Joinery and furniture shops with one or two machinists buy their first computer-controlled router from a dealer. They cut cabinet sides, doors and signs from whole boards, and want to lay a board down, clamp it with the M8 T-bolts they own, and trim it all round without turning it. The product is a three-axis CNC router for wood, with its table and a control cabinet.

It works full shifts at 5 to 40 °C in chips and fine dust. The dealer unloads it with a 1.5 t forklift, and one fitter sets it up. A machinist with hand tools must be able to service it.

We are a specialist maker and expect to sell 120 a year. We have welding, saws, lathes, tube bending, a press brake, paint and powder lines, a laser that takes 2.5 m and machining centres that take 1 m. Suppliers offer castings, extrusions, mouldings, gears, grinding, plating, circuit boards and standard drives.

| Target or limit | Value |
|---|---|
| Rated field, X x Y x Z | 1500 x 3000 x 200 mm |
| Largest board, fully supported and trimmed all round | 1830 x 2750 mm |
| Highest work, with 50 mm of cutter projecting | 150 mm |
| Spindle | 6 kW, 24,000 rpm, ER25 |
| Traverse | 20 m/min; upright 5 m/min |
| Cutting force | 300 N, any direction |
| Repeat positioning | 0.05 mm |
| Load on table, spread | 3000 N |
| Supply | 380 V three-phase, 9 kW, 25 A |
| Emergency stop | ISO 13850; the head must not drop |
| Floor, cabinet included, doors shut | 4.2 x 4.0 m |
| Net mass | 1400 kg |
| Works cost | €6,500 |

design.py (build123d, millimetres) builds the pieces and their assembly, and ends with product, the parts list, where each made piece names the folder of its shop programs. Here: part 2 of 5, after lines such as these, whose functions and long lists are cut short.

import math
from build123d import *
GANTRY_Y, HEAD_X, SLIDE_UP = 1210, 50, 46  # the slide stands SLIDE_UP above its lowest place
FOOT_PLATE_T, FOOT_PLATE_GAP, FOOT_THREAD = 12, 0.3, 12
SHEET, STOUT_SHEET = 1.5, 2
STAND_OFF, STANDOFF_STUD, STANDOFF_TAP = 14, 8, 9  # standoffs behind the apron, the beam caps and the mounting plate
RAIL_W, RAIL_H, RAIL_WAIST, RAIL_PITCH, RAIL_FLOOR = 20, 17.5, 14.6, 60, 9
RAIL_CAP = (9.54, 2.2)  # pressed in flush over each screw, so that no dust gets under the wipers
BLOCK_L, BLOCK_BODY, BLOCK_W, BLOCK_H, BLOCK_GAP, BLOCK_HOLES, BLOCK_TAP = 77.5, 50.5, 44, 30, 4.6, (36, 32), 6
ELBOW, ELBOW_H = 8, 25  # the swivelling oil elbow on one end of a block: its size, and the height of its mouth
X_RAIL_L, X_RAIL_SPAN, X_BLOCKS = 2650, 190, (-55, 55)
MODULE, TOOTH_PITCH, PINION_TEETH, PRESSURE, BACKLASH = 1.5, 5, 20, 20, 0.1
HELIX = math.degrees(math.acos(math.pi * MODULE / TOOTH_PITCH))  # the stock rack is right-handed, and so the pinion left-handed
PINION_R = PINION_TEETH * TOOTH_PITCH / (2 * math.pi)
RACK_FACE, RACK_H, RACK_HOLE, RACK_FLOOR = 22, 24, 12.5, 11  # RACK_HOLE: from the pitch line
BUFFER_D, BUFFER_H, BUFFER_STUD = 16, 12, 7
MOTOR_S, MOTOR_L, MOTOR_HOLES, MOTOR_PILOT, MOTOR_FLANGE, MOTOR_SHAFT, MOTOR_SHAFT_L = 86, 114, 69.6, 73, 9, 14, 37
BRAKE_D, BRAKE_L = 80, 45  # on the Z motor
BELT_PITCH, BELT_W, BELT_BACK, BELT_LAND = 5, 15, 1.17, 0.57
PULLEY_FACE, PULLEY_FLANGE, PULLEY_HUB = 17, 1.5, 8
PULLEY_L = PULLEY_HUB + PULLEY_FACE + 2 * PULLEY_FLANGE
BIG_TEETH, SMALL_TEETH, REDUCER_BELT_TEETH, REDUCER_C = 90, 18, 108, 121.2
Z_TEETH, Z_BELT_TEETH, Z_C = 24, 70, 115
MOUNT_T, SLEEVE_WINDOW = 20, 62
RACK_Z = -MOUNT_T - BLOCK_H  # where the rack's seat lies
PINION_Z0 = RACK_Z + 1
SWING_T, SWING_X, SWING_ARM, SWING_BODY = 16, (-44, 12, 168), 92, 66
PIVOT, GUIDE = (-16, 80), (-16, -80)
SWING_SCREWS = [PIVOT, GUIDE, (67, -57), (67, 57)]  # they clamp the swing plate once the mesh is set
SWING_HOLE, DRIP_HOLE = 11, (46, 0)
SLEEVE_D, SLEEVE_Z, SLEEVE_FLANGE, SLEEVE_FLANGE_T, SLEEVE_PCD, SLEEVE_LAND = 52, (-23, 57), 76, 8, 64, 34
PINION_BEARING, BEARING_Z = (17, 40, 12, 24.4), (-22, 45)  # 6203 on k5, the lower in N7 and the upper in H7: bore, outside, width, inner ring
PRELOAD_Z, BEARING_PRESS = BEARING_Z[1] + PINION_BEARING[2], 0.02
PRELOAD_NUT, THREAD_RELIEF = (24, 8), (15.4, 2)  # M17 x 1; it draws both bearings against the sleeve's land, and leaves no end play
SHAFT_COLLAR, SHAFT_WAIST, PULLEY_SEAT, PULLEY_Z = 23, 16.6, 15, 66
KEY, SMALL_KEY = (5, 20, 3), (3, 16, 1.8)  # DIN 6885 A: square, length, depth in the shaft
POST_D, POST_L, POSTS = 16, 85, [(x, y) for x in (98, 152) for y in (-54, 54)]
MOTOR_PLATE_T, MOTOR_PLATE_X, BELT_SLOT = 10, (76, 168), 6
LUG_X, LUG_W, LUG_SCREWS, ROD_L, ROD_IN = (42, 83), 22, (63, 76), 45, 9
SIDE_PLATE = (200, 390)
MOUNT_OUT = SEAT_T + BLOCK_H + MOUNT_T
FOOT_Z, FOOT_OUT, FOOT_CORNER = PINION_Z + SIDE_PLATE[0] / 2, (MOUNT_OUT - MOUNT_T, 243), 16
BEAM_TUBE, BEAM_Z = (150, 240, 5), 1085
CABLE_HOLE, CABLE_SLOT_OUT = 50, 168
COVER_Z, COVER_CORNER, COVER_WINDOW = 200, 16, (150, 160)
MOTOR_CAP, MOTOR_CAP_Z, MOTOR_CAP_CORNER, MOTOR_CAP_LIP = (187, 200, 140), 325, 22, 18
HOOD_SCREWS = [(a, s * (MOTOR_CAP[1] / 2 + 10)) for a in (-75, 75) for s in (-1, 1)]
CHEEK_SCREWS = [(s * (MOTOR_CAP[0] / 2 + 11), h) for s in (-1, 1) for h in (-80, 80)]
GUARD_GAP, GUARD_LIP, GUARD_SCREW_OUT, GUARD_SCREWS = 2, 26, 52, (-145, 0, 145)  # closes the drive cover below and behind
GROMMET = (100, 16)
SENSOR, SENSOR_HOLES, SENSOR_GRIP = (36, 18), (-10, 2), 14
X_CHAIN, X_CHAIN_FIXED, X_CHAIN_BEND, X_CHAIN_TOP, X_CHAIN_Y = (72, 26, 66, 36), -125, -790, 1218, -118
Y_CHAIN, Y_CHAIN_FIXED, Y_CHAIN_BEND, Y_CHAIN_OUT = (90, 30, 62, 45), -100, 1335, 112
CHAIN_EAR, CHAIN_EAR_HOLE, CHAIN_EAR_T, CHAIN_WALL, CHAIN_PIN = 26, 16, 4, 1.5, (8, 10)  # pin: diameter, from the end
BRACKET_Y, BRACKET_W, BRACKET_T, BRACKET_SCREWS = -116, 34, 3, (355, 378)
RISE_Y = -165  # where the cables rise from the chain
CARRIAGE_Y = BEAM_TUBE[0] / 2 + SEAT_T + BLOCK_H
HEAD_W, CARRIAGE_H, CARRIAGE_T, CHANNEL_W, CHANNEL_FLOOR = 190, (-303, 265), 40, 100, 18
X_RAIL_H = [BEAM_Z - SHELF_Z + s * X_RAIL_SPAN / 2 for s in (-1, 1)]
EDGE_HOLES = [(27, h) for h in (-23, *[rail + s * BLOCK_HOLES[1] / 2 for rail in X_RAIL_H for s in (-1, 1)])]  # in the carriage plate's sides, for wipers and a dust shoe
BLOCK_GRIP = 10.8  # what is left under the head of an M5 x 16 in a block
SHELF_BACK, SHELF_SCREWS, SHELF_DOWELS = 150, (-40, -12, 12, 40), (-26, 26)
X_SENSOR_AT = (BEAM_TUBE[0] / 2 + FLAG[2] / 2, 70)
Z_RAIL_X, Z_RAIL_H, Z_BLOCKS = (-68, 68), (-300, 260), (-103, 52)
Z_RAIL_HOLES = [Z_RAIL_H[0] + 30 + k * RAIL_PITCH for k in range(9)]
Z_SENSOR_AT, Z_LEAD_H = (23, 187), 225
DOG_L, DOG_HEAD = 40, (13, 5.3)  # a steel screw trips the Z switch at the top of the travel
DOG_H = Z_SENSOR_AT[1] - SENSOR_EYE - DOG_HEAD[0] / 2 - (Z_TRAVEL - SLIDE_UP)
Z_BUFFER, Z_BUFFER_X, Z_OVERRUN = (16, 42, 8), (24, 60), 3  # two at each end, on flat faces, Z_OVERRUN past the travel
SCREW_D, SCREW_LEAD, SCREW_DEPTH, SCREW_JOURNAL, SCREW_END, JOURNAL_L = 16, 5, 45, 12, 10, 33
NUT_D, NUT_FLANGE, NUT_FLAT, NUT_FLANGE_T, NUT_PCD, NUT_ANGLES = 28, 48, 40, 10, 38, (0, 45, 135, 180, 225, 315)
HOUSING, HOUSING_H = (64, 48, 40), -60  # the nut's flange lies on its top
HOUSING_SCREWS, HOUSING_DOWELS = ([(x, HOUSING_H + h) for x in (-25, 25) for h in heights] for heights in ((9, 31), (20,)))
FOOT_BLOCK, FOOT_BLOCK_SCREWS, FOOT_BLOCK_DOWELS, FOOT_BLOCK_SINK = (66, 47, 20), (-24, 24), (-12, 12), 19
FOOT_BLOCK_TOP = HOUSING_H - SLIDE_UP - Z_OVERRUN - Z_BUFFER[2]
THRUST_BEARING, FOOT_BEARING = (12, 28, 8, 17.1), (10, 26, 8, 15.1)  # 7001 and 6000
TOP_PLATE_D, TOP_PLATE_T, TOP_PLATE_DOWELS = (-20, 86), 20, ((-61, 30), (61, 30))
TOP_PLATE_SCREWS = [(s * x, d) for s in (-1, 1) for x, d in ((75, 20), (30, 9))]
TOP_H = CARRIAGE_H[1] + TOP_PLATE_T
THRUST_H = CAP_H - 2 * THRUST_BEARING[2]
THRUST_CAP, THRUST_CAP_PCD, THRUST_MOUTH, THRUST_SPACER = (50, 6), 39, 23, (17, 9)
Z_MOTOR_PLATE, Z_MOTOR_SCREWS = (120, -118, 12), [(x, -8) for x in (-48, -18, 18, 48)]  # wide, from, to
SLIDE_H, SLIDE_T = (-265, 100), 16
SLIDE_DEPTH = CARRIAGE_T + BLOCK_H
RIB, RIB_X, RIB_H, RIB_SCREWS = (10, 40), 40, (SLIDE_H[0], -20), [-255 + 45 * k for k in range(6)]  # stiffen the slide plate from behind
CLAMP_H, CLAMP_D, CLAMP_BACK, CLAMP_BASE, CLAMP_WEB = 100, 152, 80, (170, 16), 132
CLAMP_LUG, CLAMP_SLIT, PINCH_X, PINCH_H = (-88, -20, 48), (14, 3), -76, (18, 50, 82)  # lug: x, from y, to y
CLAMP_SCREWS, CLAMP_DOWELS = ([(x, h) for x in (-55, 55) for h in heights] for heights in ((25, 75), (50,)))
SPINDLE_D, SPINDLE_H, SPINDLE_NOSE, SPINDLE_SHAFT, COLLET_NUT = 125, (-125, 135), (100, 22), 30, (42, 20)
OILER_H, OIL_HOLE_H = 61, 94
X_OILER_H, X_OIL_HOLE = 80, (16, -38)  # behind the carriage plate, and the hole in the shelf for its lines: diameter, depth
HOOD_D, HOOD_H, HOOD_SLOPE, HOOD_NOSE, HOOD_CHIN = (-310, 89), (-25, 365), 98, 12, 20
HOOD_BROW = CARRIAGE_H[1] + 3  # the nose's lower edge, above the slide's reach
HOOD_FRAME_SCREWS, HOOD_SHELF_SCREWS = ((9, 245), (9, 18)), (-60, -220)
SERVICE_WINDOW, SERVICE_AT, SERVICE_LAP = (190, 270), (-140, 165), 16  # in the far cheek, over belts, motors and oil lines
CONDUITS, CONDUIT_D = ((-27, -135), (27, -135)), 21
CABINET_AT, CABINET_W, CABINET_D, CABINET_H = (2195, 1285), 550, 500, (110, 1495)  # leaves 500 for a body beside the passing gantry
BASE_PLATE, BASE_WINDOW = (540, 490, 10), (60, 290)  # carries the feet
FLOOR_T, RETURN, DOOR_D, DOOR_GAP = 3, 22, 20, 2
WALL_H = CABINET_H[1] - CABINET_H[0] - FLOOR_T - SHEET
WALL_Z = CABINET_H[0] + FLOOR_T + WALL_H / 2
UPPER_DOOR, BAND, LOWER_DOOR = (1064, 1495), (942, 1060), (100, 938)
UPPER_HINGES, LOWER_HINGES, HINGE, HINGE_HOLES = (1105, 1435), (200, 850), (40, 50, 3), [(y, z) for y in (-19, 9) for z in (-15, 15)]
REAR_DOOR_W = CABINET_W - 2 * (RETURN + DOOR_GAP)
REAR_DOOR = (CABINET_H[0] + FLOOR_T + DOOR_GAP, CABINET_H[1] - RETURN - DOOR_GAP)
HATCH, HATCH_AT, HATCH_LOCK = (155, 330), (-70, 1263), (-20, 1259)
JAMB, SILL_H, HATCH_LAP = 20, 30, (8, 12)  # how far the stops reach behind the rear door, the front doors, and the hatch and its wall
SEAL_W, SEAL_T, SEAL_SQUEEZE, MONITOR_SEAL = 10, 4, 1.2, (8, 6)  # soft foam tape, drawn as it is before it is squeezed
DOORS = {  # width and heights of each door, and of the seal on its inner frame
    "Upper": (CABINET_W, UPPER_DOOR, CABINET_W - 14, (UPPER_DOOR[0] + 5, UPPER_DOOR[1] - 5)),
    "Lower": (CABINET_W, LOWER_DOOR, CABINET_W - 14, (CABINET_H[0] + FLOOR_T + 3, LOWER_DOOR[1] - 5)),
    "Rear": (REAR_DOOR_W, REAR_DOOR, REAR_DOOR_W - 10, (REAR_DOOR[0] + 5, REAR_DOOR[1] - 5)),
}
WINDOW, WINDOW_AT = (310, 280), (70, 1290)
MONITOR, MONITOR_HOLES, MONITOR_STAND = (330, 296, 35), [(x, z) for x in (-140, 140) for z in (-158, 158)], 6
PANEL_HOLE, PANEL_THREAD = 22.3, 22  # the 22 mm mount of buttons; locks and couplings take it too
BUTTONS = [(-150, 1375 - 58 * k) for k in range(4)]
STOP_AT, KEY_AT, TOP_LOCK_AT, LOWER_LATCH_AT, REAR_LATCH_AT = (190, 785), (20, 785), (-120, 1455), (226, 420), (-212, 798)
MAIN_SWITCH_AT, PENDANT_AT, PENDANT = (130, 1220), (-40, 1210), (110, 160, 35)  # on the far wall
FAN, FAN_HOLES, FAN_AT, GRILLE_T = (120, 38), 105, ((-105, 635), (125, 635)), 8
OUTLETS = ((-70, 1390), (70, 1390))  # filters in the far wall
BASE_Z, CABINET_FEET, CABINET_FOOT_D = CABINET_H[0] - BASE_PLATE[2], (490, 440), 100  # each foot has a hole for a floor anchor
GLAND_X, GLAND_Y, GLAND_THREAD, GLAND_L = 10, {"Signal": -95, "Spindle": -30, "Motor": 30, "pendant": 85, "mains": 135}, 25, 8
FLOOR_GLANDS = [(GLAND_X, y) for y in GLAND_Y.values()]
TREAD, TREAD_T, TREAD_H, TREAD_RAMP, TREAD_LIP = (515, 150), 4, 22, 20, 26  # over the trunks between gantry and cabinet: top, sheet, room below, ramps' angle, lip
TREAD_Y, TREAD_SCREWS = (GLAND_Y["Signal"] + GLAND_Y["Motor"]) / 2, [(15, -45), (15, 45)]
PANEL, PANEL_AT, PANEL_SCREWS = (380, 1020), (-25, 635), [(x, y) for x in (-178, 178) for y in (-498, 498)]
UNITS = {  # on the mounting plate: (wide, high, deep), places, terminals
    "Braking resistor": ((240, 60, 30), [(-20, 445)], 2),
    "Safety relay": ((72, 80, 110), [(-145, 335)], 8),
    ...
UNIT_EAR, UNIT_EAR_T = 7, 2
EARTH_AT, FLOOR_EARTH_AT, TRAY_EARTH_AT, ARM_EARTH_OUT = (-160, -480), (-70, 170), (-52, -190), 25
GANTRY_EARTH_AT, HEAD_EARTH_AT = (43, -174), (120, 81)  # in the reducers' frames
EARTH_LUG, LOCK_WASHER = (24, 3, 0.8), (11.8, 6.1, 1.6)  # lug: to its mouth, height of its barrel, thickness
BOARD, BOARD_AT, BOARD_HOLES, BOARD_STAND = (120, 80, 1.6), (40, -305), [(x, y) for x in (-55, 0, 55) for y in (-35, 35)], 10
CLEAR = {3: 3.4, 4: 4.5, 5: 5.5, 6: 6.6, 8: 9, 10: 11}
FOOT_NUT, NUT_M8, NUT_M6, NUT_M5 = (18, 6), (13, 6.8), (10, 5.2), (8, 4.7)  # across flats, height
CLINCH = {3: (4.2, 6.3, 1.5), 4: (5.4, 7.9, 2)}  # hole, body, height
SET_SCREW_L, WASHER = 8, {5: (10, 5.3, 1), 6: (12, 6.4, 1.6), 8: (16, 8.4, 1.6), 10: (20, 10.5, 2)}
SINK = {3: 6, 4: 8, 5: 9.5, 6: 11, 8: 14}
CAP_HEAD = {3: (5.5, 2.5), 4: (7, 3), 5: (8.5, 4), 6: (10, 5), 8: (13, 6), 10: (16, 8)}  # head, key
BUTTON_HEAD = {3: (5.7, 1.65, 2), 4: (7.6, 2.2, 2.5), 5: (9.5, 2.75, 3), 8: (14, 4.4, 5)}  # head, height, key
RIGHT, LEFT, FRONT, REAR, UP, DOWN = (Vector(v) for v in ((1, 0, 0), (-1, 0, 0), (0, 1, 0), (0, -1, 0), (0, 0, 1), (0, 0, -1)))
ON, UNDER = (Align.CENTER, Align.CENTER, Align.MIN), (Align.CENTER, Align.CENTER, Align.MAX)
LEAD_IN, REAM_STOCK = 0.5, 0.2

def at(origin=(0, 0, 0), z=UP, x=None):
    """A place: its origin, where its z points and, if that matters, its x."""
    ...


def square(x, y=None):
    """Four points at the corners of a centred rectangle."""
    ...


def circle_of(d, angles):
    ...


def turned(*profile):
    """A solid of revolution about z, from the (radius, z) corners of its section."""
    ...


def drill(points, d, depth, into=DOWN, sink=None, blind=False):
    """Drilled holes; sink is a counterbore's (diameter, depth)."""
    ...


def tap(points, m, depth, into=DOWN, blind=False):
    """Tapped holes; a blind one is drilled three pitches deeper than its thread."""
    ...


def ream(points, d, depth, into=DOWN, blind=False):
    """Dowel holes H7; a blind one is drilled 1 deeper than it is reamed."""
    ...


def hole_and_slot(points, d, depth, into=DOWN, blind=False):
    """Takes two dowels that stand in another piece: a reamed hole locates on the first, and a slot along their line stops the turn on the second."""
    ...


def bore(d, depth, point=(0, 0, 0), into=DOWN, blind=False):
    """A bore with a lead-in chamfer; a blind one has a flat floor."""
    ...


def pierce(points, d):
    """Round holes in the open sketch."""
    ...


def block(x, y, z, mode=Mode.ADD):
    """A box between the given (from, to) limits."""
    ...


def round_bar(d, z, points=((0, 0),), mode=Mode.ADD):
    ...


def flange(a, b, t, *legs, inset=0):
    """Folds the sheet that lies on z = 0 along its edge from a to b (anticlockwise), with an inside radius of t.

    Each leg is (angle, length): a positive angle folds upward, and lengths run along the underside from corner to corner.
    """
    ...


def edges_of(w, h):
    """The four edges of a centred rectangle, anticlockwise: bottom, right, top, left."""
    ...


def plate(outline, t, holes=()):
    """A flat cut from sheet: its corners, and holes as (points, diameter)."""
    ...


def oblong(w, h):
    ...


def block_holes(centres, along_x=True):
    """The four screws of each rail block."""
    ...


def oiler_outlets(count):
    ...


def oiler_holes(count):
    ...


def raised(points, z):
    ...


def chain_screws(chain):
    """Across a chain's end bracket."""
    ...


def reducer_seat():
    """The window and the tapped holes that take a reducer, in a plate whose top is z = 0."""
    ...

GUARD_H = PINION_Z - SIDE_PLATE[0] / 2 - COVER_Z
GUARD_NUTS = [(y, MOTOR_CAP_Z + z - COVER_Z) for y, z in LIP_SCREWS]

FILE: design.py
def make_belt_guard():
    """Lies on its floor; x is the way out from the bed's side. Its back rises to the side plate's lower edge."""
    (x0, x1), w, c, t = FOOT_OUT, SIDE_PLATE[1] / 2 - GUARD_GAP, COVER_CORNER + 1, STOUT_SHEET
    screws = [(GUARD_SCREW_OUT, y) for y in GUARD_SCREWS]
    with BuildPart() as guard:
        with BuildSketch():
            Polygon((x0, -w), (x1 - c, -w), (x1, c - w), (x1, w - c), (x1 - c, w), (x0, w), align=None)
            pierce(screws, 8)  # for the key
            with Locations((Y_CHAIN_OUT, RISE_Y)):
                SlotOverall(*GROMMET, mode=Mode.SUBTRACT)
            with Locations((MOUNT_OUT + BRACKET_T / 2, BRACKET_Y)):
                SlotOverall(BRACKET_W + 8, BRACKET_T + 2, rotation=90, mode=Mode.SUBTRACT)
        extrude(amount=t)
        flange((x0, w), (x0, -w), t, (90, GUARD_H), (90, MOUNT_T - 1))
        flange((x1, c - w), (x1, w - c), t, (90, GUARD_LIP), inset=3 * t)
        round_bar(CLEAR[4], (GUARD_H - t, GUARD_H), screws, Mode.SUBTRACT)
        with BuildSketch(Plane.YZ.offset(x1)):
            with Locations(*GUARD_NUTS):
                Circle(CLINCH[4][0] / 2)
        extrude(amount=-t, mode=Mode.SUBTRACT)
    return guard.part


def make_cap_hood():
    """Face, top and bottom of the motor cap; lies on its face."""
    (w, h, deep), c = MOTOR_CAP, MOTOR_CAP_CORNER
    with BuildPart() as hood:
        plate(oblong(w, h - 2 * c), SHEET)
        for edge in edges_of(w, h - 2 * c)[::2]:
            flange(*edge, SHEET, (45, c * math.sqrt(2)), (45, deep - c - SHEET), (-90, MOTOR_CAP_LIP))
        round_bar(CLEAR[4], (deep - SHEET, deep), HOOD_SCREWS, Mode.SUBTRACT)
    return hood.part


def make_cap_cheek():
    """Its x runs out from the drive cover."""
    (w, h, deep), c = MOTOR_CAP, MOTOR_CAP_CORNER
    outline = [(0, -h / 2), (deep - c, -h / 2), (deep, c - h / 2), (deep, h / 2 - c), (deep - c, h / 2), (0, h / 2)]
    with BuildPart() as cheek:
        plate(outline, SHEET)
        flange(outline[-1], outline[0], SHEET, (90, MOTOR_CAP_LIP + SHEET))
        with BuildSketch(Plane.YZ):
            with Locations(*[(y, a - w / 2) for a, y in CHEEK_SCREWS if a > 0]):
                Circle(CLEAR[4] / 2)
        extrude(amount=SHEET, mode=Mode.SUBTRACT)
    return cheek.part


# ================================================================ reducer
SLEEVE_SCREWS = circle_of(SLEEVE_PCD, (45, 135, 225, 315))
SLEEVE_PILOT, PIVOT_D = SLEEVE_D - 0.04, 8.2


def swing_outline():
    x0, x1, x2 = SWING_X
    half = [(x0, -SWING_ARM), (x1, -SWING_ARM), (x1, -SWING_BODY), (x2, -SWING_BODY)]
    with BuildSketch() as outline:
        Polygon(*half, *[(x, -y) for x, y in half[::-1]], align=None)
        fillet([v for v in outline.vertices() if abs(v.X - x1) < 1 and abs(v.Y) > SWING_ARM - 1], 4)
        fillet([v for v in outline.vertices() if abs(v.X - x1) < 1 and abs(v.Y) < SWING_BODY + 1], 6)
        fillet([v for v in outline.vertices() if abs(v.X - x0) < 1 or abs(v.X - x2) < 1], 12)
    return outline.sketch


def make_swing_plate():
    with BuildPart() as swing:
        extrude(swing_outline(), amount=SWING_T)
        bore(SLEEVE_D, SWING_T, (0, 0, SWING_T))
        drill([(*PIVOT, SWING_T)], PIVOT_D, SWING_T)
        drill(raised([*SWING_SCREWS[1:], DRIP_HOLE], SWING_T), SWING_HOLE, SWING_T)
        tap(raised(SLEEVE_SCREWS, SWING_T), 5, SWING_T)
        tap(raised(POSTS, SWING_T), 8, SWING_T)
        drill([(SWING_X[1], GUIDE[1], SWING_T / 2)], CLEAR[6], 14, LEFT, blind=True)
    return swing.part


def sleeve_bore():
    """Two bearing seats and the land between them, from the top down, as (radius, z)."""
    (z0, z1), seat_r, land, low = SLEEVE_Z, PINION_BEARING[1] / 2, SLEEVE_LAND / 2, BEARING_Z[0] + PINION_BEARING[2]
    tight = seat_r - BEARING_PRESS / 2
    return [(seat_r + 0.8, z1), (seat_r, z1 - 0.8), (seat_r, BEARING_Z[1]), (land, BEARING_Z[1]), (land, low), (tight, low), (tight, z0 + 0.8), (tight + 0.8, z0)]


def make_bearing_sleeve():
    (z0, z1), r, top = SLEEVE_Z, SLEEVE_PILOT / 2, SWING_T + SLEEVE_FLANGE_T
    with BuildPart() as sleeve:
        add(turned((r - 1, z0), (r, z0 + 1), (r, SWING_T), (SLEEVE_FLANGE / 2, SWING_T), (SLEEVE_FLANGE / 2, top), (r, top), (r, z1), *sleeve_bore()))
        drill(raised(SLEEVE_SCREWS, top), CLEAR[5], SLEEVE_FLANGE_T)
    return sleeve.part


def make_ring(outside, bore, length):
    with BuildPart() as piece:
        round_bar(outside, (0, length))
        round_bar(bore, (0, length), mode=Mode.SUBTRACT)
    return piece.part


def make_motor_post():
    return make_ring(POST_D, CLEAR[8], POST_L)


def pinion_section():
    """Involute teeth across the axis, with one tooth on -x."""
    pressure = math.atan(math.tan(math.radians(PRESSURE)) / math.cos(math.radians(HELIX)))
    base, root, tip = PINION_R * math.cos(pressure), PINION_R - 1.25 * MODULE, PINION_R + MODULE

    def flank(r, side, k):
        roll = math.acos(min(base / r, 1))
        half = (TOOTH_PITCH / 2 - BACKLASH) / (2 * PINION_R) + math.tan(pressure) - pressure - math.tan(roll) + roll
        return Vector(r, 0).rotate(Axis.Z, math.degrees(side * half) + 360 * k / PINION_TEETH)

    radii, edges = [root, base, PINION_R, (PINION_R + tip) / 2, tip], []
    for k in range(PINION_TEETH):
        up, down = [flank(r, -1, k) for r in radii], [flank(r, 1, k) for r in radii[::-1]]
        edges += [Edge.make_spline(up), Edge.make_line(up[-1], down[0]), Edge.make_spline(down), Edge.make_line(down[-1], flank(root, -1, k + 1))]
    return Face(Wire(edges))


def keyway(key, d, z):
    """A closed keyway on the +x side of a shaft, about the height z."""
    with BuildSketch(Plane.YZ.offset(d / 2 - key[2])) as slot:
        with Locations((0, z)):
            SlotOverall(key[1], key[0], rotation=90)
    extrude(slot.sketch, amount=key[0], mode=Mode.SUBTRACT)


def shaft_profile():
    """The pinion shaft above its teeth, as (radius, z)."""
    r, waist, seat_r, end = PINION_BEARING[0] / 2, SHAFT_WAIST / 2, PULLEY_SEAT / 2 - 0.01, PULLEY_Z + PULLEY_L
    low = BEARING_Z[0] + PINION_BEARING[2] + 1
    return [(SHAFT_COLLAR / 2, PINION_Z0 + RACK_FACE), (SHAFT_COLLAR / 2, BEARING_Z[0]), (r, BEARING_Z[0]), (r, low), (waist, low + 1), (waist, BEARING_Z[1] - 2), (r, BEARING_Z[1] - 1),
            (r, PULLEY_Z - 0.5), (r - 0.5, PULLEY_Z), (seat_r, PULLEY_Z), (seat_r, end - 0.5), (seat_r - 0.5, end)]


def make_pinion_shaft():
    twist = -math.degrees(math.tan(math.radians(HELIX)) / PINION_R)  # a millimetre, left-handed
    start = Pos(0, 0, PINION_Z0) * Rot(0, 0, twist * (PINION_Z0 - RACK_Z - RACK_FACE / 2))
    profile = shaft_profile()
    with BuildPart() as shaft:
        add(Solid.extrude_linear_with_rotation(start * pinion_section(), (0, 0, PINION_Z0), (0, 0, RACK_FACE), twist * RACK_FACE))
        add(turned((0, profile[0][1]), *profile, (0, profile[-1][1])))
        with Locations((0, 0, PRELOAD_Z - THREAD_RELIEF[1])):
            add(make_ring(PINION_BEARING[0] + 1, *THREAD_RELIEF), mode=Mode.SUBTRACT)
        keyway(KEY, PULLEY_SEAT, PULLEY_Z + PULLEY_L / 2)
    return shaft.part


def motor_seat():
    """Pilot bore and tapped holes of the NEMA 34 face, in the underside of a plate that lies on z = 0."""
    bore(MOTOR_PILOT + 0.1, MOTOR_PLATE_T, into=UP)
    tap(raised(square(MOTOR_HOLES), 0), 6, MOTOR_PLATE_T, UP)


def motor_plate_outline():
    with BuildSketch() as outline:
        with Locations((sum(MOTOR_PLATE_X) / 2 - REDUCER_C, 0)):
            RectangleRounded(MOTOR_PLATE_X[1] - MOTOR_PLATE_X[0], 2 * SWING_BODY, 6)
    return outline.sketch


def make_motor_plate():
    with BuildPart() as mount:
        with BuildSketch():
            add(motor_plate_outline())
            with Locations(*[(x - REDUCER_C, y) for x, y in POSTS]):
                SlotOverall(CLEAR[8] + BELT_SLOT, CLEAR[8], mode=Mode.SUBTRACT)  # the belt is tightened here
        extrude(amount=MOTOR_PLATE_T)
        motor_seat()
    return mount.part


def make_jack_lug():
    with BuildPart() as lug:
        block((0, LUG_X[1] - LUG_X[0]), (-LUG_W / 2, LUG_W / 2), (0, SWING_T))
        drill([(x - LUG_X[0], 0, SWING_T) for x in LUG_SCREWS], CLEAR[5], SWING_T)
        tap([(0, 0, SWING_T / 2)], 6, ROD_IN + 2, RIGHT, blind=True)
    return lug.part


# ================================================================ head
X_BLOCK_HOLES = block_holes([(x, h) for x in X_BLOCKS for h in X_RAIL_H])
Z_BLOCK_HOLES = block_holes([(x, h) for x in Z_RAIL_X for h in Z_BLOCKS], along_x=False)
FOOT_BLOCK_H = FOOT_BLOCK_TOP - FOOT_BLOCK[2] / 2


def make_carriage_plate():
    """Lies on its back; y is the height."""
    w = HEAD_W / 2
    with BuildPart() as carriage:
        block((-w, w), CARRIAGE_H, (0, CARRIAGE_T))
        block((-CHANNEL_W / 2, CHANNEL_W / 2), CARRIAGE_H, (CHANNEL_FLOOR, CARRIAGE_T), Mode.SUBTRACT)
        for top, inside in ((CHANNEL_FLOOR, True), (CARRIAGE_T, False)):
            drill([(x, h, top) for x, h in X_BLOCK_HOLES if (abs(x) < CHANNEL_W / 2) == inside], CLEAR[5], top, sink=(SINK[5], top - BLOCK_GRIP))
        drill([(x, -MOUNT_T / 2, CHANNEL_FLOOR) for x in SHELF_SCREWS], CLEAR[8], CHANNEL_FLOOR, sink=(SINK[8], 8))
        tap([(x, h, CARRIAGE_T) for x in Z_RAIL_X for h in Z_RAIL_HOLES], 5, 10, blind=True)
        tap([(x, FOOT_BLOCK_H, CHANNEL_FLOOR) for x in FOOT_BLOCK_SCREWS], 6, CHANNEL_FLOOR)
        ream([(x, FOOT_BLOCK_H, CHANNEL_FLOOR) for x in FOOT_BLOCK_DOWELS], 6, CHANNEL_FLOOR)
        hole_and_slot([(x, -MOUNT_T / 2, CHANNEL_FLOOR) for x in SHELF_DOWELS], 6, CHANNEL_FLOOR)
        ream([(x, CARRIAGE_H[1], d) for x, d in TOP_PLATE_DOWELS], 6, 11, REAR, blind=True)
        tap([(x, X_OILER_H, CHANNEL_FLOOR) for x in oiler_holes(5)], 5, CHANNEL_FLOOR)
        tap([(Z_SENSOR_AT[0], Z_SENSOR_AT[1] - h, CHANNEL_FLOOR) for h in SENSOR_HOLES], 3, 9, blind=True)
        drill([(Z_SENSOR_AT[0], Z_LEAD_H, CHANNEL_FLOOR)], 8, CHANNEL_FLOOR)
        tap([(x, CARRIAGE_H[1], d) for x, d in TOP_PLATE_SCREWS], 6, 15, REAR, blind=True)
        for way in (RIGHT, LEFT):
            tap([Vector(0, h, d) - way * w for d, h in (*HOOD_FRAME_SCREWS, *EDGE_HOLES)], 4, 10, way, blind=True)
    return carriage.part


X_CHAIN_END = HEAD_X - 10
X_CHAIN_SCREWS = [(-X_CHAIN_Y + y, X_CHAIN_END + CHAIN_EAR_HOLE - HEAD_X) for y in chain_screws(X_CHAIN)]


def make_shelf():
    """In the reducer's frame: x points to the rear."""
    w = HEAD_W / 2
    with BuildPart() as shelf:
        block((-CARRIAGE_Y, SHELF_BACK), (-w, w), (-MOUNT_T, 0))
        reducer_seat()
        tap([(-CARRIAGE_Y, y, -MOUNT_T / 2) for y in SHELF_SCREWS], 8, 18, RIGHT, blind=True)
        ream([(-CARRIAGE_Y, y, -MOUNT_T / 2) for y in SHELF_DOWELS], 6, 11, RIGHT, blind=True)
        drill([(*DRIP_HOLE, 0)], SWING_HOLE, MOUNT_T)
        drill([(-CARRIAGE_Y - X_OIL_HOLE[1], 0, 0)], X_OIL_HOLE[0], MOUNT_T)
        tap([(X_SENSOR_AT[0], X_SENSOR_AT[1] + y, -MOUNT_T) for y in SENSOR_HOLES], 3, 9, UP, blind=True)
        tap(raised(X_CHAIN_SCREWS, -MOUNT_T), 5, 10, UP, blind=True)
        tap([(*HEAD_EARTH_AT, 0)], 6, MOUNT_T)
        for way in (FRONT, REAR):
            tap([Vector(-CARRIAGE_Y - d, 0, -MOUNT_T / 2) - way * w for d in HOOD_SHELF_SCREWS], 4, 10, way, blind=True)
    return shelf.part


THRUST_SCREWS = circle_of(THRUST_CAP_PCD, (45, 135, 225, 315))


def make_top_plate():
    """About the ball screw's axis."""
    t = TOP_PLATE_T
    with BuildPart() as top:
        block((-HEAD_W / 2, HEAD_W / 2), [d - SCREW_DEPTH for d in TOP_PLATE_D], (0, t))
        drill([(0, 0, t)], THRUST_MOUTH, t)
        bore(THRUST_BEARING[1], TOP_H - THRUST_H, (0, 0, t), blind=True)
        drill([(x, d - SCREW_DEPTH, t) for x, d in TOP_PLATE_SCREWS], CLEAR[6], t, sink=(SINK[6], 7))
        tap(raised(THRUST_SCREWS, t), 4, 9, blind=True)
        hole_and_slot([(x, d - SCREW_DEPTH, t) for x, d in TOP_PLATE_DOWELS], 6, t)
        tap([(x, d - SCREW_DEPTH, t) for x, d in Z_MOTOR_SCREWS], 6, t)
    return top.part


def make_thrust_cap():
    with BuildPart() as cap:
        add(make_ring(THRUST_CAP[0], THRUST_MOUTH, THRUST_CAP[1]))
        drill(raised(THRUST_SCREWS, THRUST_CAP[1]), CLEAR[4], THRUST_CAP[1])
    return cap.part


def make_thrust_spacer():
    return make_ring(THRUST_SPACER[0], SCREW_JOURNAL + 0.1, THRUST_SPACER[1])


Z_MOTOR_DEPTH = SCREW_DEPTH - Z_C


def z_motor_plate_outline():
    w, d0, d1 = Z_MOTOR_PLATE
    with BuildSketch() as outline:
        with Locations((0, (d0 + d1) / 2 - Z_MOTOR_DEPTH)):
            RectangleRounded(w, d1 - d0, 6)
    return outline.sketch


def make_z_motor_plate():
    """About the motor's axis."""
    with BuildPart() as mount:
        with BuildSketch():
            add(z_motor_plate_outline())
            with Locations(*[(x, d - Z_MOTOR_DEPTH) for x, d in Z_MOTOR_SCREWS]):
                SlotOverall(CLEAR[6] + BELT_SLOT, CLEAR[6], rotation=90, mode=Mode.SUBTRACT)  # the belt is tightened here
        extrude(amount=MOTOR_PLATE_T)
        motor_seat()
    return mount.part


def make_foot_block():
    """About the ball screw's axis, with its top on z = 0."""
    w, deep, t = FOOT_BLOCK
    y0 = CHANNEL_FLOOR - SCREW_DEPTH
    with BuildPart() as foot:
        block((-w / 2, w / 2), (y0, y0 + deep), (-t, 0))
        drill([(0, 0, 0)], THRUST_MOUTH - 2, t)
        bore(FOOT_BEARING[1], FOOT_BEARING[2] + 1, blind=True)  # 1 deeper than the bearing, which floats
        drill([(x, y0 + deep, -t / 2) for x in FOOT_BLOCK_SCREWS], CLEAR[6], deep, REAR, sink=(SINK[6], FOOT_BLOCK_SINK))
        hole_and_slot([(x, y0, -t / 2) for x in FOOT_BLOCK_DOWELS], 6, 9, FRONT, blind=True)
    return foot.part


def make_z_buffer():
    with BuildPart() as buffer:
        with BuildSketch():
            RectangleRounded(*Z_BUFFER[:2], 2)
        extrude(amount=Z_BUFFER[2])
    return buffer.part


NUT_SCREWS = circle_of(NUT_PCD, NUT_ANGLES)


def make_nut_housing():
    """About the ball screw's axis."""
    w, deep, t = HOUSING
    face = SLIDE_DEPTH - SCREW_DEPTH
    with BuildPart() as housing:
        block((-w / 2, w / 2), (face - deep, face), (0, t))
        bore(NUT_D + 0.1, t, (0, 0, t))
        tap(raised(NUT_SCREWS, t), 5, 12, blind=True)
        hole_and_slot([(x, face, h - HOUSING_H) for x, h in HOUSING_DOWELS], 6, 9, REAR, blind=True)
        tap([(x, face, h - HOUSING_H) for x, h in HOUSING_SCREWS], 5, 11, REAR, blind=True)
    return housing.part


def make_slide_plate():
    """Lies on its back; y is the height."""
    with BuildPart() as slide:
        block((-HEAD_W / 2, HEAD_W / 2), SLIDE_H, (0, SLIDE_T))
        drill(raised(Z_BLOCK_HOLES + HOUSING_SCREWS, SLIDE_T), CLEAR[5], SLIDE_T, sink=(SINK[5], SLIDE_T - BLOCK_GRIP))
        drill([(x, SLIDE_H[0] + h, 0) for x, h in CLAMP_SCREWS], CLEAR[8], SLIDE_T, UP, sink=(SINK[8], 8))
        tap([(x, OILER_H, SLIDE_T) for x in oiler_holes(5)], 5, SLIDE_T)
        tap([(Z_SENSOR_AT[0], DOG_H, SLIDE_T)], 8, SLIDE_T)
        drill([(x, OIL_HOLE_H, SLIDE_T) for x in oiler_outlets(5)], 6, SLIDE_T)  # the oil lines pass through the plate
        tap([(s * RIB_X, h, 0) for s in (-1, 1) for h in RIB_SCREWS], 5, 10.5, UP, blind=True)
        ream(raised(HOUSING_DOWELS, SLIDE_T), 6, SLIDE_T)
        ream([(x, SLIDE_H[0] + h, SLIDE_T) for x, h in CLAMP_DOWELS], 8, SLIDE_T)
    return slide.part


def make_slide_rib():
    """Stands on edge; x is the height."""
    with BuildPart() as rib:
        block(RIB_H, (-RIB[0] / 2, RIB[0] / 2), (0, RIB[1]))
        drill([(h, 0, RIB[1]) for h in RIB_SCREWS], CLEAR[5], RIB[1])
    return rib.part


def clamp_outline(stock=0):
    """With stock on the face that lies on the slide plate."""
    x, y0, y1 = CLAMP_LUG
    with BuildSketch() as outline:
        Circle(CLAMP_D / 2)
        with Locations((0, -CLAMP_BACK)):
            Rectangle(*CLAMP_BASE, align=(Align.CENTER, Align.MIN))
            Rectangle(CLAMP_WEB, CLAMP_BACK, align=(Align.CENTER, Align.MIN))
            if stock:
                Rectangle(CLAMP_BASE[0], stock, align=(Align.CENTER, Align.MAX))
        with Locations((x, y0)):
            Rectangle(-x, y1 - y0, align=Align.MIN)
        fillet([v for v in outline.vertices() if 1 - CLAMP_BACK < v.Y < y1 + 1 and abs(v.X) < CLAMP_D / 2], 11)
    return outline.sketch


PINCH_SINK = 9


def make_spindle_clamp():
    y, slit = CLAMP_SLIT
    with BuildPart() as clamp:
        extrude(clamp_outline(), amount=CLAMP_H)
        bore(SPINDLE_D, CLAMP_H, (0, 0, CLAMP_H))
        block((CLAMP_LUG[0], 0), (y - slit / 2, y + slit / 2), (0, CLAMP_H), Mode.SUBTRACT)
        drill([(PINCH_X, CLAMP_LUG[2], h) for h in PINCH_H], CLEAR[8], CLAMP_LUG[2] - y - slit / 2, REAR, sink=(SINK[8], PINCH_SINK))
        tap([(PINCH_X, y - slit / 2, h) for h in PINCH_H], 8, 16, REAR, blind=True)
        tap([(x, -CLAMP_BACK, h) for x, h in CLAMP_SCREWS], 8, 19, FRONT, blind=True)
        hole_and_slot([(x, -CLAMP_BACK, h) for x, h in CLAMP_DOWELS], 8, 13, FRONT, blind=True)
    return clamp.part


HOOD_TOP = (HOOD_D[0] + HOOD_SLOPE, HOOD_D[1] - HOOD_NOSE)


def make_head_hood():
    """Back, top and nose of the head cover; lies on its top, with the nose at -y."""
    w, (y1, y0) = HEAD_W / 2, (-d for d in HOOD_TOP)
    with BuildPart() as hood:
        plate([(-w, y0), (w, y0), (w, y1), (-w, y1)], SHEET, [([(x, -d) for x, d in CONDUITS], PANEL_HOLE)])
        flange((-w, y0), (w, y0), SHEET, (45, HOOD_NOSE * math.sqrt(2)), (45, HOOD_H[1] - HOOD_BROW - HOOD_NOSE))
        flange((w, y1), (-w, y1), SHEET, (45, HOOD_SLOPE * math.sqrt(2)), (45, HOOD_H[1] - HOOD_H[0] - HOOD_SLOPE))
    return hood.part

HOOD_CHEEK_SCREWS = [*HOOD_FRAME_SCREWS, *[(d, -MOUNT_T / 2) for d in HOOD_SHELF_SCREWS]]


def cheek_plate():
    """x is the depth and y the height."""
    (d0, d1), (h0, h1) = HOOD_D, HOOD_H
    outline = [(d0, h0), (HOOD_CHIN, h0), (HOOD_CHIN, HOOD_BROW), (d1, HOOD_BROW), (d1, h1 - HOOD_NOSE), (HOOD_TOP[1], h1), (HOOD_TOP[0], h1), (d0, h1 - HOOD_SLOPE)]
    plate(outline, SHEET, [(HOOD_CHEEK_SCREWS, CLEAR[4])])


def make_head_cheek():
    with BuildPart() as cheek:
        cheek_plate()
    return cheek.part


SERVICE_SCREWS = square(*(size + SERVICE_LAP for size in SERVICE_WINDOW))


def make_service_cheek():
    with BuildPart() as cheek:
        cheek_plate()
        with BuildSketch():
            with Locations(SERVICE_AT):
                RectangleRounded(*SERVICE_WINDOW, 10)
                with Locations(*SERVICE_SCREWS):
                    Circle(CLINCH[4][0] / 2)
        extrude(amount=SHEET, mode=Mode.SUBTRACT)
    return cheek.part


def make_service_lid():
    with BuildPart() as lid:
        with BuildSketch():
            RectangleRounded(*(size + 2 * SERVICE_LAP for size in SERVICE_WINDOW), 6)
            pierce(SERVICE_SCREWS, CLEAR[4])
        extrude(amount=SHEET)
    return lid.part


# ================================================================ cabinet; walls and doors lie on their outer faces
def wall_flanges():
    for edge in edges_of(CABINET_D, WALL_H)[1::2]:
        flange(*edge, SHEET, (90, RETURN))


WALL_NUTS = [(CABINET_D / 2 + y, z + h - WALL_Z) for z in UPPER_HINGES + LOWER_HINGES for y, h in HINGE_HOLES if y < 0]


def make_near_wall():
    """x points to the front."""
    with BuildPart() as wall:
        with BuildSketch():
            Rectangle(CABINET_D, WALL_H)
            with Locations((HATCH_AT[0], HATCH_AT[1] - WALL_Z)):
                Rectangle(*HATCH, mode=Mode.SUBTRACT)
            with Locations(*[(y, z - WALL_Z) for y, z in FAN_AT]):
                Circle(FAN[0] / 2 - 3, mode=Mode.SUBTRACT)
                pierce(square(FAN_HOLES), CLEAR[4])
            pierce(WALL_NUTS, CLINCH[3][0])
        extrude(amount=SHEET)
        wall_flanges()
    return wall.part


def make_far_wall():
    """x points to the rear."""
    with BuildPart() as wall:
        with BuildSketch():
            Rectangle(CABINET_D, WALL_H)
            with Locations(*[(-y, z - WALL_Z) for y, z in OUTLETS]):
                Circle(FAN[0] / 2 - 3, mode=Mode.SUBTRACT)
                pierce(square(FAN_HOLES), CLINCH[4][0])
            pierce([(x - PANEL_AT[0], y + PANEL_AT[1] - WALL_Z) for x, y in PANEL_SCREWS], STANDOFF_D)
            pierce([(-MAIN_SWITCH_AT[0], MAIN_SWITCH_AT[1] - WALL_Z)], PANEL_HOLE)
        extrude(amount=SHEET)
        wall_flanges()
    return wall.part


def make_cabinet_roof():
    with BuildPart() as roof:
        plate(oblong(CABINET_W, CABINET_D), SHEET)
        for edge in edges_of(CABINET_W, CABINET_D)[::2]:
            flange(*edge, SHEET, (90, RETURN), inset=RETURN + 0.5)
    return roof.part


OPENING_W, INSIDE_W = CABINET_W - 2 * RETURN, CABINET_W - 2 * SHEET


def make_sill():
    with BuildPart() as sill:
        plate(oblong(OPENING_W, SILL_H), SHEET)
    return sill.part


def frame(outside, window, window_y=0, t=SHEET):
    with BuildPart() as piece:
        with BuildSketch():
            Rectangle(*outside)
            with Locations((0, window_y)):
                RectangleRounded(*window, 3, mode=Mode.SUBTRACT)
        extrude(amount=t)
    return piece.part


def make_rear_frame():  # the jamb behind the rear door
    return frame((INSIDE_W, WALL_H), (REAR_DOOR_W - 2 * JAMB, REAR_DOOR[1] - REAR_DOOR[0] - 2 * JAMB), sum(REAR_DOOR) / 2 - WALL_Z)


def make_hatch_frame():  # the rebate behind the hatch
    return frame([size + 2 * HATCH_LAP[1] for size in HATCH], [size - 2 * HATCH_LAP[0] for size in HATCH])


def door_frame(door):
    """Welded into the door's pan; it stiffens the door and carries its seal."""
    w, (z0, z1), seal_w, (s0, s1) = DOORS[door]
    return frame((w - 2 * SHEET, z1 - z0 - 2 * SHEET), (seal_w - 2 * SEAL_W - 4, s1 - s0 - 2 * SEAL_W - 4), (s0 + s1 - z0 - z1) / 2)


def make_upper_door_frame():
    return door_frame("Upper")


def make_lower_door_frame():
    return door_frame("Lower")


def make_rear_door_frame():
    return door_frame("Rear")


def make_cabinet_floor():
    with BuildPart() as floor:
        plate(oblong(CABINET_W, CABINET_D), FLOOR_T, [(FLOOR_GLANDS, GLAND_THREAD + 0.3), ([FLOOR_EARTH_AT], CLEAR[6])])
    return floor.part


def make_base_plate():
    w, deep, t = BASE_PLATE
    with BuildPart() as base:
        with BuildSketch():
            RectangleRounded(w, deep, 10)
            with Locations((GLAND_X, (min(GLAND_Y.values()) + max(GLAND_Y.values())) / 2)):
                RectangleRounded(*BASE_WINDOW, 15, mode=Mode.SUBTRACT)
        extrude(amount=t)
        tap(raised(square(*CABINET_FEET), t), FOOT_THREAD, t)
        tap([(*FLOOR_EARTH_AT, t)], 6, t)
        tap([(x - w / 2, TREAD_Y + y, 0) for x, y in TREAD_SCREWS], 5, t, UP)
    return base.part


def make_cable_tread():
    """The underside of its top lies on z = 0; its ramps fall to the floor, and its lip rises on x = 0 to the cabinet's base plate."""
    length, w, t = TREAD[0], TREAD[1] / 2, TREAD_T
    lip, slope = BASE_Z - TREAD_H - t, TREAD_H / math.sin(math.radians(TREAD_RAMP))
    with BuildPart() as tread:
        plate([(-length, -w), (0, -w), (0, w), (-length, w)], t)
        flange((0, -w), (0, w), t, (90, lip), (-90, TREAD_LIP), inset=3 * t)
        for a, b in (((-length, -w), (0, -w)), ((0, w), (-length, w))):
            flange(a, b, t, (-TREAD_RAMP, slope))
        round_bar(CLEAR[5], (lip, lip + t), TREAD_SCREWS, Mode.SUBTRACT)
    return tread.part


def door_nuts(hinges):
    """In the hinge side of a door: height above the floor, and depth behind its face."""
    return [(z + dz, DOOR_D - y) for z in hinges for y, dz in HINGE_HOLES if y > 0]


def front_pan(heights, deep, devices=(), hinges=()):
    """A door across the cabinet's front; x is the cabinet's, and y the height from its middle."""
    h, middle = heights[1] - heights[0], sum(heights) / 2
    plate(oblong(CABINET_W, h), SHEET, [([(x, z - middle) for x, z in devices], PANEL_HOLE)] if devices else [])
    for edge in edges_of(CABINET_W, h):
        flange(*edge, SHEET, (90, deep), inset=2.5 * SHEET)
    if hinges:
        with Locations(*[at((-CABINET_W / 2, z - middle, depth), RIGHT) for z, depth in door_nuts(hinges)]):
            Cylinder(CLINCH[3][0] / 2, SHEET, align=ON, mode=Mode.SUBTRACT)


STANDOFF_D = 7.1


def make_upper_door():
    with BuildPart() as door:
        front_pan(UPPER_DOOR, DOOR_D - 1, [*BUTTONS, TOP_LOCK_AT], UPPER_HINGES)
        with BuildSketch():
            with Locations((WINDOW_AT[0], WINDOW_AT[1] - sum(UPPER_DOOR) / 2)):
                RectangleRounded(*WINDOW, 15)
                with Locations(*MONITOR_HOLES):
                    Circle(STANDOFF_D / 2)
        extrude(amount=SHEET, mode=Mode.SUBTRACT)
    return door.part


def make_lower_door():
    with BuildPart() as door:
        front_pan(LOWER_DOOR, DOOR_D - 1, [STOP_AT, KEY_AT, LOWER_LATCH_AT], LOWER_HINGES)
    return door.part


def make_front_band():
    with BuildPart() as band:
        front_pan(BAND, DOOR_D)
    return band.part


def make_rear_door():
    """x points to the near wall, where it is latched."""
    h = REAR_DOOR[1] - REAR_DOOR[0]
    with BuildPart() as door:
        plate(oblong(REAR_DOOR_W, h), SHEET, [([(-REAR_LATCH_AT[0], REAR_LATCH_AT[1] - sum(REAR_DOOR) / 2)], PANEL_HOLE)])
        for edge in edges_of(REAR_DOOR_W, h):
            flange(*edge, SHEET, (90, DOOR_D - 1), inset=2.5 * SHEET)
    return door.part


def make_hatch():
    with BuildPart() as hatch:
        plate(oblong(HATCH[0] - 2 * DOOR_GAP, HATCH[1] - 2 * DOOR_GAP), SHEET, [([(HATCH_LOCK[0] - HATCH_AT[0], HATCH_LOCK[1] - HATCH_AT[1])], PANEL_HOLE)])
    return hatch.part


def unit_ears(name):
    return [(0, s * (UNITS[name][0][1] / 2 + UNIT_EAR)) for s in (-1, 1)]


UNIT_SCREWS = [(x + a, y + b) for name in UNITS for x, y in UNITS[name][1] for a, b in unit_ears(name)]
BOARD_SCREWS = [(BOARD_AT[0] + x, BOARD_AT[1] + y) for x, y in BOARD_HOLES]


def make_mounting_plate():
    with BuildPart() as panel:
        plate(oblong(*PANEL), STOUT_SHEET, [([EARTH_AT], CLEAR[6]), (PANEL_SCREWS, CLEAR[5]), (UNIT_SCREWS, CLINCH[4][0]), (BOARD_SCREWS, CLINCH[3][0])])
    return panel.part


def make_interface_board():
    with BuildPart() as board:
        plate(oblong(*BOARD[:2]), BOARD[2], [(BOARD_HOLES, 3.2)])
    return board.part


# ================================================================ bought: fasteners
def hexagon(across, z, mode=Mode.ADD):
    with BuildSketch(Plane.XY.offset(min(z))) as face:
        RegularPolygon(across / 2, 6, major_radius=False)
    extrude(face.sketch, amount=abs(z[1] - z[0]), mode=mode)


def make_cap_screw(m, length):
    head, key = CAP_HEAD[m]
    with BuildPart() as screw:
        round_bar(head, (0, m))
        round_bar(m, (-length, 0))
        hexagon(key, (0.45 * m, m), Mode.SUBTRACT)
    return screw.part


def make_button_screw(m, length):
    head, high, key = BUTTON_HEAD[m]
    with BuildPart() as screw:
        add(turned((0, -length), (m / 2, -length), (m / 2, 0), (head / 2, 0), (head / 2, 0.15 * high), (0.42 * head, 0.55 * high), (0.2 * head + 0.2, high), (0, high)))
        hexagon(key, (0.35 * high, high), Mode.SUBTRACT)
    return screw.part


def make_set_screw():
    with BuildPart() as screw:
        round_bar(5, (-SET_SCREW_L, 0))
        hexagon(2.5, (-3, 0), Mode.SUBTRACT)
    return screw.part


def make_dowel(d, length):
    c = d / 10
    return turned((0, 0), (d / 2 - c, 0), (d / 2, c), (d / 2, length - c), (d / 2 - c, length), (0, length))


def make_standoff():
    with BuildPart() as standoff:
        hexagon(7, (0, STAND_OFF))
        round_bar(4, (-STANDOFF_STUD, 0))
        round_bar(4, (STAND_OFF - STANDOFF_TAP, STAND_OFF), mode=Mode.SUBTRACT)
    return standoff.part


def make_nut(m, across, high):
    with BuildPart() as nut:
        hexagon(across, (0, high))
        round_bar(m, (0, high), mode=Mode.SUBTRACT)
    return nut.part


def make_clinch_nut(m):
    shank, body, high = CLINCH[m]
    with BuildPart() as nut:
        round_bar(body, (0, high))
        round_bar(shank, (-0.9, 0))
        round_bar(m, (-0.9, high), mode=Mode.SUBTRACT)
    return nut.part


def make_switch_dog():
    with BuildPart() as screw:
        hexagon(DOG_HEAD[0], (0, DOG_HEAD[1]))
        round_bar(8, (-DOG_L, 0))
    return screw.part


def make_lock_nut(m, across, high):
    with BuildPart() as nut:
        Box(across, across, high, align=ON)
        chamfer(nut.edges().filter_by(Axis.Z), 2)
        round_bar(m, (0, high), mode=Mode.SUBTRACT)
    return nut.part


def make_grommet():
    """In a sheet that lies on z = 0."""
    length, width = GROMMET
    with BuildPart() as grommet:
        for z, high, more in ((-1.5, 1.5, 3), (0, STOUT_SHEET, 0), (STOUT_SHEET, 1.5, 3)):
            with BuildSketch(Plane.XY.offset(z)):
                SlotOverall(length + more, width + more)
                SlotOverall(length - 4.4, width - 4.4, mode=Mode.SUBTRACT)
            extrude(amount=high)
    return grommet.part


def make_beam_grommet():
    """In a wall that lies on z = 0."""
    r, wall = CABLE_HOLE / 2, BEAM_TUBE[2]
    return turned((r - 2, -1.5), (r + 1.5, -1.5), (r + 1.5, 0), (r, 0), (r, wall), (r + 1.5, wall), (r + 1.5, wall + 1.5), (r - 2, wall + 1.5))


def make_lock_washer():
    with BuildPart() as washer:
        add(make_ring(*LOCK_WASHER))
        block((0, LOCK_WASHER[0]), (-0.4, 0.4), (0, LOCK_WASHER[2]), Mode.SUBTRACT)
    return washer.part


def make_earth_lug():
    """Its barrel points to +x."""
    reach, high, t = EARTH_LUG
    with BuildPart() as lug:
        add(make_ring(*WASHER[6][:2], t))
        block((4, reach / 2 + 2), (-2.5, 2.5), (0, t))
        with Locations(at((reach / 2, 0, high), RIGHT)):
            Cylinder(high - 0.2, reach / 2, align=ON)
    return lug.part


def make_rod():
    with BuildPart() as rod:
        round_bar(6, (-ROD_L, 0))
    return rod.part


def make_key(key):
    with BuildPart() as bar:
        with BuildSketch():
            SlotOverall(key[1], key[0])
        extrude(amount=key[0])
        chamfer(bar.faces().sort_by(Axis.Z)[0].edges() + bar.faces().sort_by(Axis.Z)[-1].edges(), 0.3 if key == KEY else 0.2)
    return bar.part


def make_inner_ring(bearing):
    return make_ring(bearing[3], bearing[0], bearing[2])


def make_outer_ring(bearing):
    return make_ring(bearing[1], bearing[3] + 0.2, bearing[2])


def make_levelling_foot():
    """Stands on z = 0; it is turned by its hexagon, and locked by the nut above."""
    with BuildPart() as foot:
        add(turned((0, 0), (40, 0), (40, 5), (16, 8), (0, 8)))
        hexagon(FOOT_NUT[0], (8, 16))
        round_bar(FOOT_THREAD, (16, 70))
    return foot.part


def make_buffer():
    with BuildPart() as buffer:
        round_bar(BUFFER_D, (0, BUFFER_H))
        fillet(buffer.edges().group_by(Axis.Z)[-1], 3)
        round_bar(6, (-BUFFER_STUD, 0))
    return buffer.part


# ================================================================ bought: guides and drives
def rail_bar(x, play=0, mode=Mode.ADD):
    w, n, h = RAIL_W / 2 + play, RAIL_WAIST / 2 + play, RAIL_H
    half = [(w, -play), (w, 8), (n, 10), (n, 12), (w, 14), (w, h - 1 + play), (w - 1, h + play)]
    with BuildSketch(Plane.YZ.offset(x[0])) as section:
        Polygon(*half, *[(-y, z) for y, z in half[::-1]], align=None)
    extrude(section.sketch, amount=x[1] - x[0], mode=mode)


def make_rail(ends, holes):
    with BuildPart() as rail:
        rail_bar(ends)
        drill([(x, 0, RAIL_H) for x in holes], 6, RAIL_H, sink=(SINK[5], RAIL_H - RAIL_FLOOR))
    return rail.part


def make_rail_cap():
    with BuildPart() as cap:
        round_bar(RAIL_CAP[0], (-RAIL_CAP[1], 0))
    return cap.part


def make_rail_block():
    with BuildPart() as runner:
        block((-BLOCK_BODY / 2, BLOCK_BODY / 2), (-BLOCK_W / 2, BLOCK_W / 2), (BLOCK_GAP, BLOCK_H))
        block((-BLOCK_L / 2, BLOCK_L / 2), (0.7 - BLOCK_W / 2, BLOCK_W / 2 - 0.7), (BLOCK_GAP, BLOCK_H - 1.3))  # end caps with their wipers
        block((BLOCK_L / 2, BLOCK_L / 2 + ELBOW), (-ELBOW / 2, ELBOW / 2), (ELBOW_H - 3, ELBOW_H + 3))
        rail_bar((-BLOCK_L, BLOCK_L), 0.04, Mode.SUBTRACT)
        round_bar(5, (BLOCK_H - BLOCK_TAP, BLOCK_H), square(*BLOCK_HOLES), Mode.SUBTRACT)
    return runner.part


RACK_ROOT = 2 * MODULE


def make_rack(length, holes):
    """Along x, with its pitch line on y = 0 and its teeth toward -y; a gap lies at the middle."""
    flank, lean = math.tan(math.radians(PRESSURE)) / math.cos(math.radians(HELIX)), math.tan(math.radians(HELIX)) * RACK_FACE
    tip, root = TOOTH_PITCH / 4 + MODULE * flank, TOOTH_PITCH / 4 - 1.25 * MODULE * flank
    count = int(length / TOOTH_PITCH / 2) - 2
    gap = ((-tip, -MODULE), (-root, 1.25 * MODULE), (root, 1.25 * MODULE), (tip, -MODULE))
    teeth = [(k * TOOTH_PITCH + x - lean / 2, y, 0) for k in range(-count, count + 1) for x, y in gap]
    root_line = [(teeth[-1][0], RACK_ROOT, 0), (teeth[0][0], RACK_ROOT, 0)]
    with BuildPart() as rack:
        block((-length / 2, length / 2), (RACK_ROOT, RACK_H - MODULE), (0, RACK_FACE))
        drill([(x, RACK_HOLE, RACK_FACE) for x in holes], CLEAR[6], RACK_FACE, sink=(SINK[6], RACK_FACE - RACK_FLOOR))
        drill([(s * (length / 2 - 20), RACK_HOLE, RACK_FACE) for s in (-1, 1)], 5.7, RACK_FACE)  # its pilot holes for dowels
        add(Solid.extrude(Face(Wire.make_polygon(teeth + root_line)), (lean, 0, RACK_FACE)), clean=False)
    return rack.part


MOTOR_PLUG = Vector(0, -MOTOR_S / 2 - 12, 12 - MOTOR_L)


def make_motor_case(brake=False):
    """Its flange lies on z = 0, and the shaft points to +z."""
    with BuildPart() as case:
        Box(MOTOR_S, MOTOR_S, MOTOR_L, align=UNDER)
        chamfer(case.edges().filter_by(Axis.Z), 6)
        for x, y in square(MOTOR_HOLES):
            block((x - math.copysign(7, x), 2 * x), (y - math.copysign(7, y), 2 * y), (-MOTOR_L, -MOTOR_FLANGE), Mode.SUBTRACT)
        round_bar(MOTOR_PILOT, (0, 2))
        round_bar(6.5, (-MOTOR_FLANGE, 0), square(MOTOR_HOLES), Mode.SUBTRACT)
        round_bar(MOTOR_SHAFT + 0.1, (-40, 2), mode=Mode.SUBTRACT)
        block((-11, 11), (MOTOR_PLUG.Y, -MOTOR_S / 2), (MOTOR_PLUG.Z - 7, MOTOR_PLUG.Z + 7))  # keyed plug
        if brake:
            round_bar(BRAKE_D, (-MOTOR_L - BRAKE_L, -MOTOR_L))
    return case.part


MOTOR_KEY_Z = MOTOR_SHAFT_L - 12


def make_motor_shaft():
    with BuildPart() as shaft:
        round_bar(MOTOR_SHAFT, (-39.9, MOTOR_SHAFT_L))
        chamfer(shaft.edges().group_by(Axis.Z)[-1], 0.8)
        keyway(KEY, MOTOR_SHAFT, MOTOR_KEY_Z)
    return shaft.part


def pitch_radius(teeth):
    return teeth * BELT_PITCH / (2 * math.pi)


def hub_radius(bore):
    return bore / 2 + SET_SCREW_L


def make_pulley(teeth, bore, key):
    """Its hub stands on z = 0, with the keyway toward +x and the set screw toward +y."""
    r = pitch_radius(teeth) - BELT_LAND
    groove = [(r, -1.7), (r - 1.3, -1.45), (r - 2.16, -0.7), (r - 2.16, 0.7), (r - 1.3, 1.45), (r, 1.7)]
    with BuildPart() as pulley:
        round_bar(2 * hub_radius(bore), (0, PULLEY_HUB))
        for z in (PULLEY_HUB, PULLEY_L - PULLEY_FLANGE):
            round_bar(2 * r + 5, (z, z + PULLEY_FLANGE))
        with BuildSketch(Plane.XY.offset(PULLEY_HUB + PULLEY_FLANGE)):
            Polygon(*[(Vector(p).normalized() * p[0]).rotate(Axis.Z, 360 * k / teeth) for k in range(teeth) for p in groove], align=None)
        extrude(amount=PULLEY_FACE)
        round_bar(bore, (0, PULLEY_L), mode=Mode.SUBTRACT)
        block((0, bore / 2 + key[0] - key[2] + 0.2), (-key[0] / 2, key[0] / 2), (0, PULLEY_L), Mode.SUBTRACT)
        with Locations(at((0, 0, PULLEY_HUB / 2), FRONT)):
            Cylinder(2.5, hub_radius(bore), align=ON, mode=Mode.SUBTRACT)
    return pulley.part


def make_belt(teeth, first, second, centres):
    """Round a pulley of first teeth at the origin and one of second teeth on +x."""
    r1, r2 = pitch_radius(first), pitch_radius(second)
    lean = math.asin((r1 - r2) / centres)
    wrap1, run, wrap2 = r1 * (math.pi / 2 + lean), centres * math.cos(lean), r2 * (math.pi / 2 - lean)

    def upper(s, out):
        """The point s along the upper half from the far side of the first pulley, out from the pitch line."""
        if s < wrap1:
            return -(r1 + out) * math.cos(s / r1), (r1 + out) * math.sin(s / r1)
        if s < wrap1 + run:
            return (r1 + out) * math.sin(lean) + (s - wrap1) * math.cos(lean), (r1 + out) * math.cos(lean) - (s - wrap1) * math.sin(lean)
        turn = (wrap1 + run + wrap2 - s) / r2
        return centres + (r2 + out) * math.cos(turn), (r2 + out) * math.sin(turn)

    half = wrap1 + run + wrap2
    tooth = [(-1.55, 0), (-1.2, 1.2), (-0.55, 1.95), (0.55, 1.95), (1.2, 1.2), (1.55, 0)]
    spots = [(2 * half * k / teeth + u, -BELT_LAND - deep) for k in range(teeth // 2 + 1) for u, deep in tooth]
    inside = [upper(s, out) for s, out in spots if 0 < s < half]
    a, b = upper(wrap1, BELT_BACK), upper(wrap1 + run, BELT_BACK)
    with BuildPart() as belt:
        with BuildSketch():
            with BuildLine():
                Line(a, b)
                ThreePointArc(b, upper(half, BELT_BACK), (b[0], -b[1]))
                Line((b[0], -b[1]), (a[0], -a[1]))
                ThreePointArc((a[0], -a[1]), upper(0, BELT_BACK), a)
            make_face()
            Polygon(*inside[::-1], *[(x, -y) for x, y in inside], align=None, mode=Mode.SUBTRACT)
        extrude(amount=BELT_W / 2, both=True)
    return belt.part


JOURNAL_TOP = THRUST_H + JOURNAL_L


def make_ball_screw():
    foot, body, journal, end = (d / 2 for d in (FOOT_BEARING[0], SCREW_D, SCREW_JOURNAL, SCREW_END))
    z0, z1, c = FOOT_BLOCK_TOP - 11, JOURNAL_TOP + PULLEY_L, LEAD_IN
    with BuildPart() as screw:
        add(turned((0, z0), (foot - c, z0), (foot, z0 + c), (foot, FOOT_BLOCK_TOP), (body, FOOT_BLOCK_TOP), (body, THRUST_H), (journal, THRUST_H),
                   (journal, JOURNAL_TOP - c), (journal - c, JOURNAL_TOP), (end, JOURNAL_TOP), (end, z1 - c), (end - c, z1), (0, z1)))
        keyway(SMALL_KEY, SCREW_END, JOURNAL_TOP + PULLEY_L / 2)
    return screw.part


def make_ball_nut():
    """The seating face of its flange lies on z = 0."""
    with BuildPart() as nut:
        round_bar(NUT_FLANGE, (-NUT_FLANGE_T, 0))
        Box(NUT_FLANGE, NUT_FLAT, NUT_FLANGE_T, align=UNDER, mode=Mode.INTERSECT)
        round_bar(CLEAR[5], (-NUT_FLANGE_T, 0), NUT_SCREWS, Mode.SUBTRACT)
        round_bar(NUT_D, (0, HOUSING[2]))
        round_bar(SCREW_D + 0.2, (-NUT_FLANGE_T, HOUSING[2]), mode=Mode.SUBTRACT)
    return nut.part


NOSE_Z = SPINDLE_H[0] - SPINDLE_NOSE[1]
PLUG_H, NIPPLE_H = 38, 26
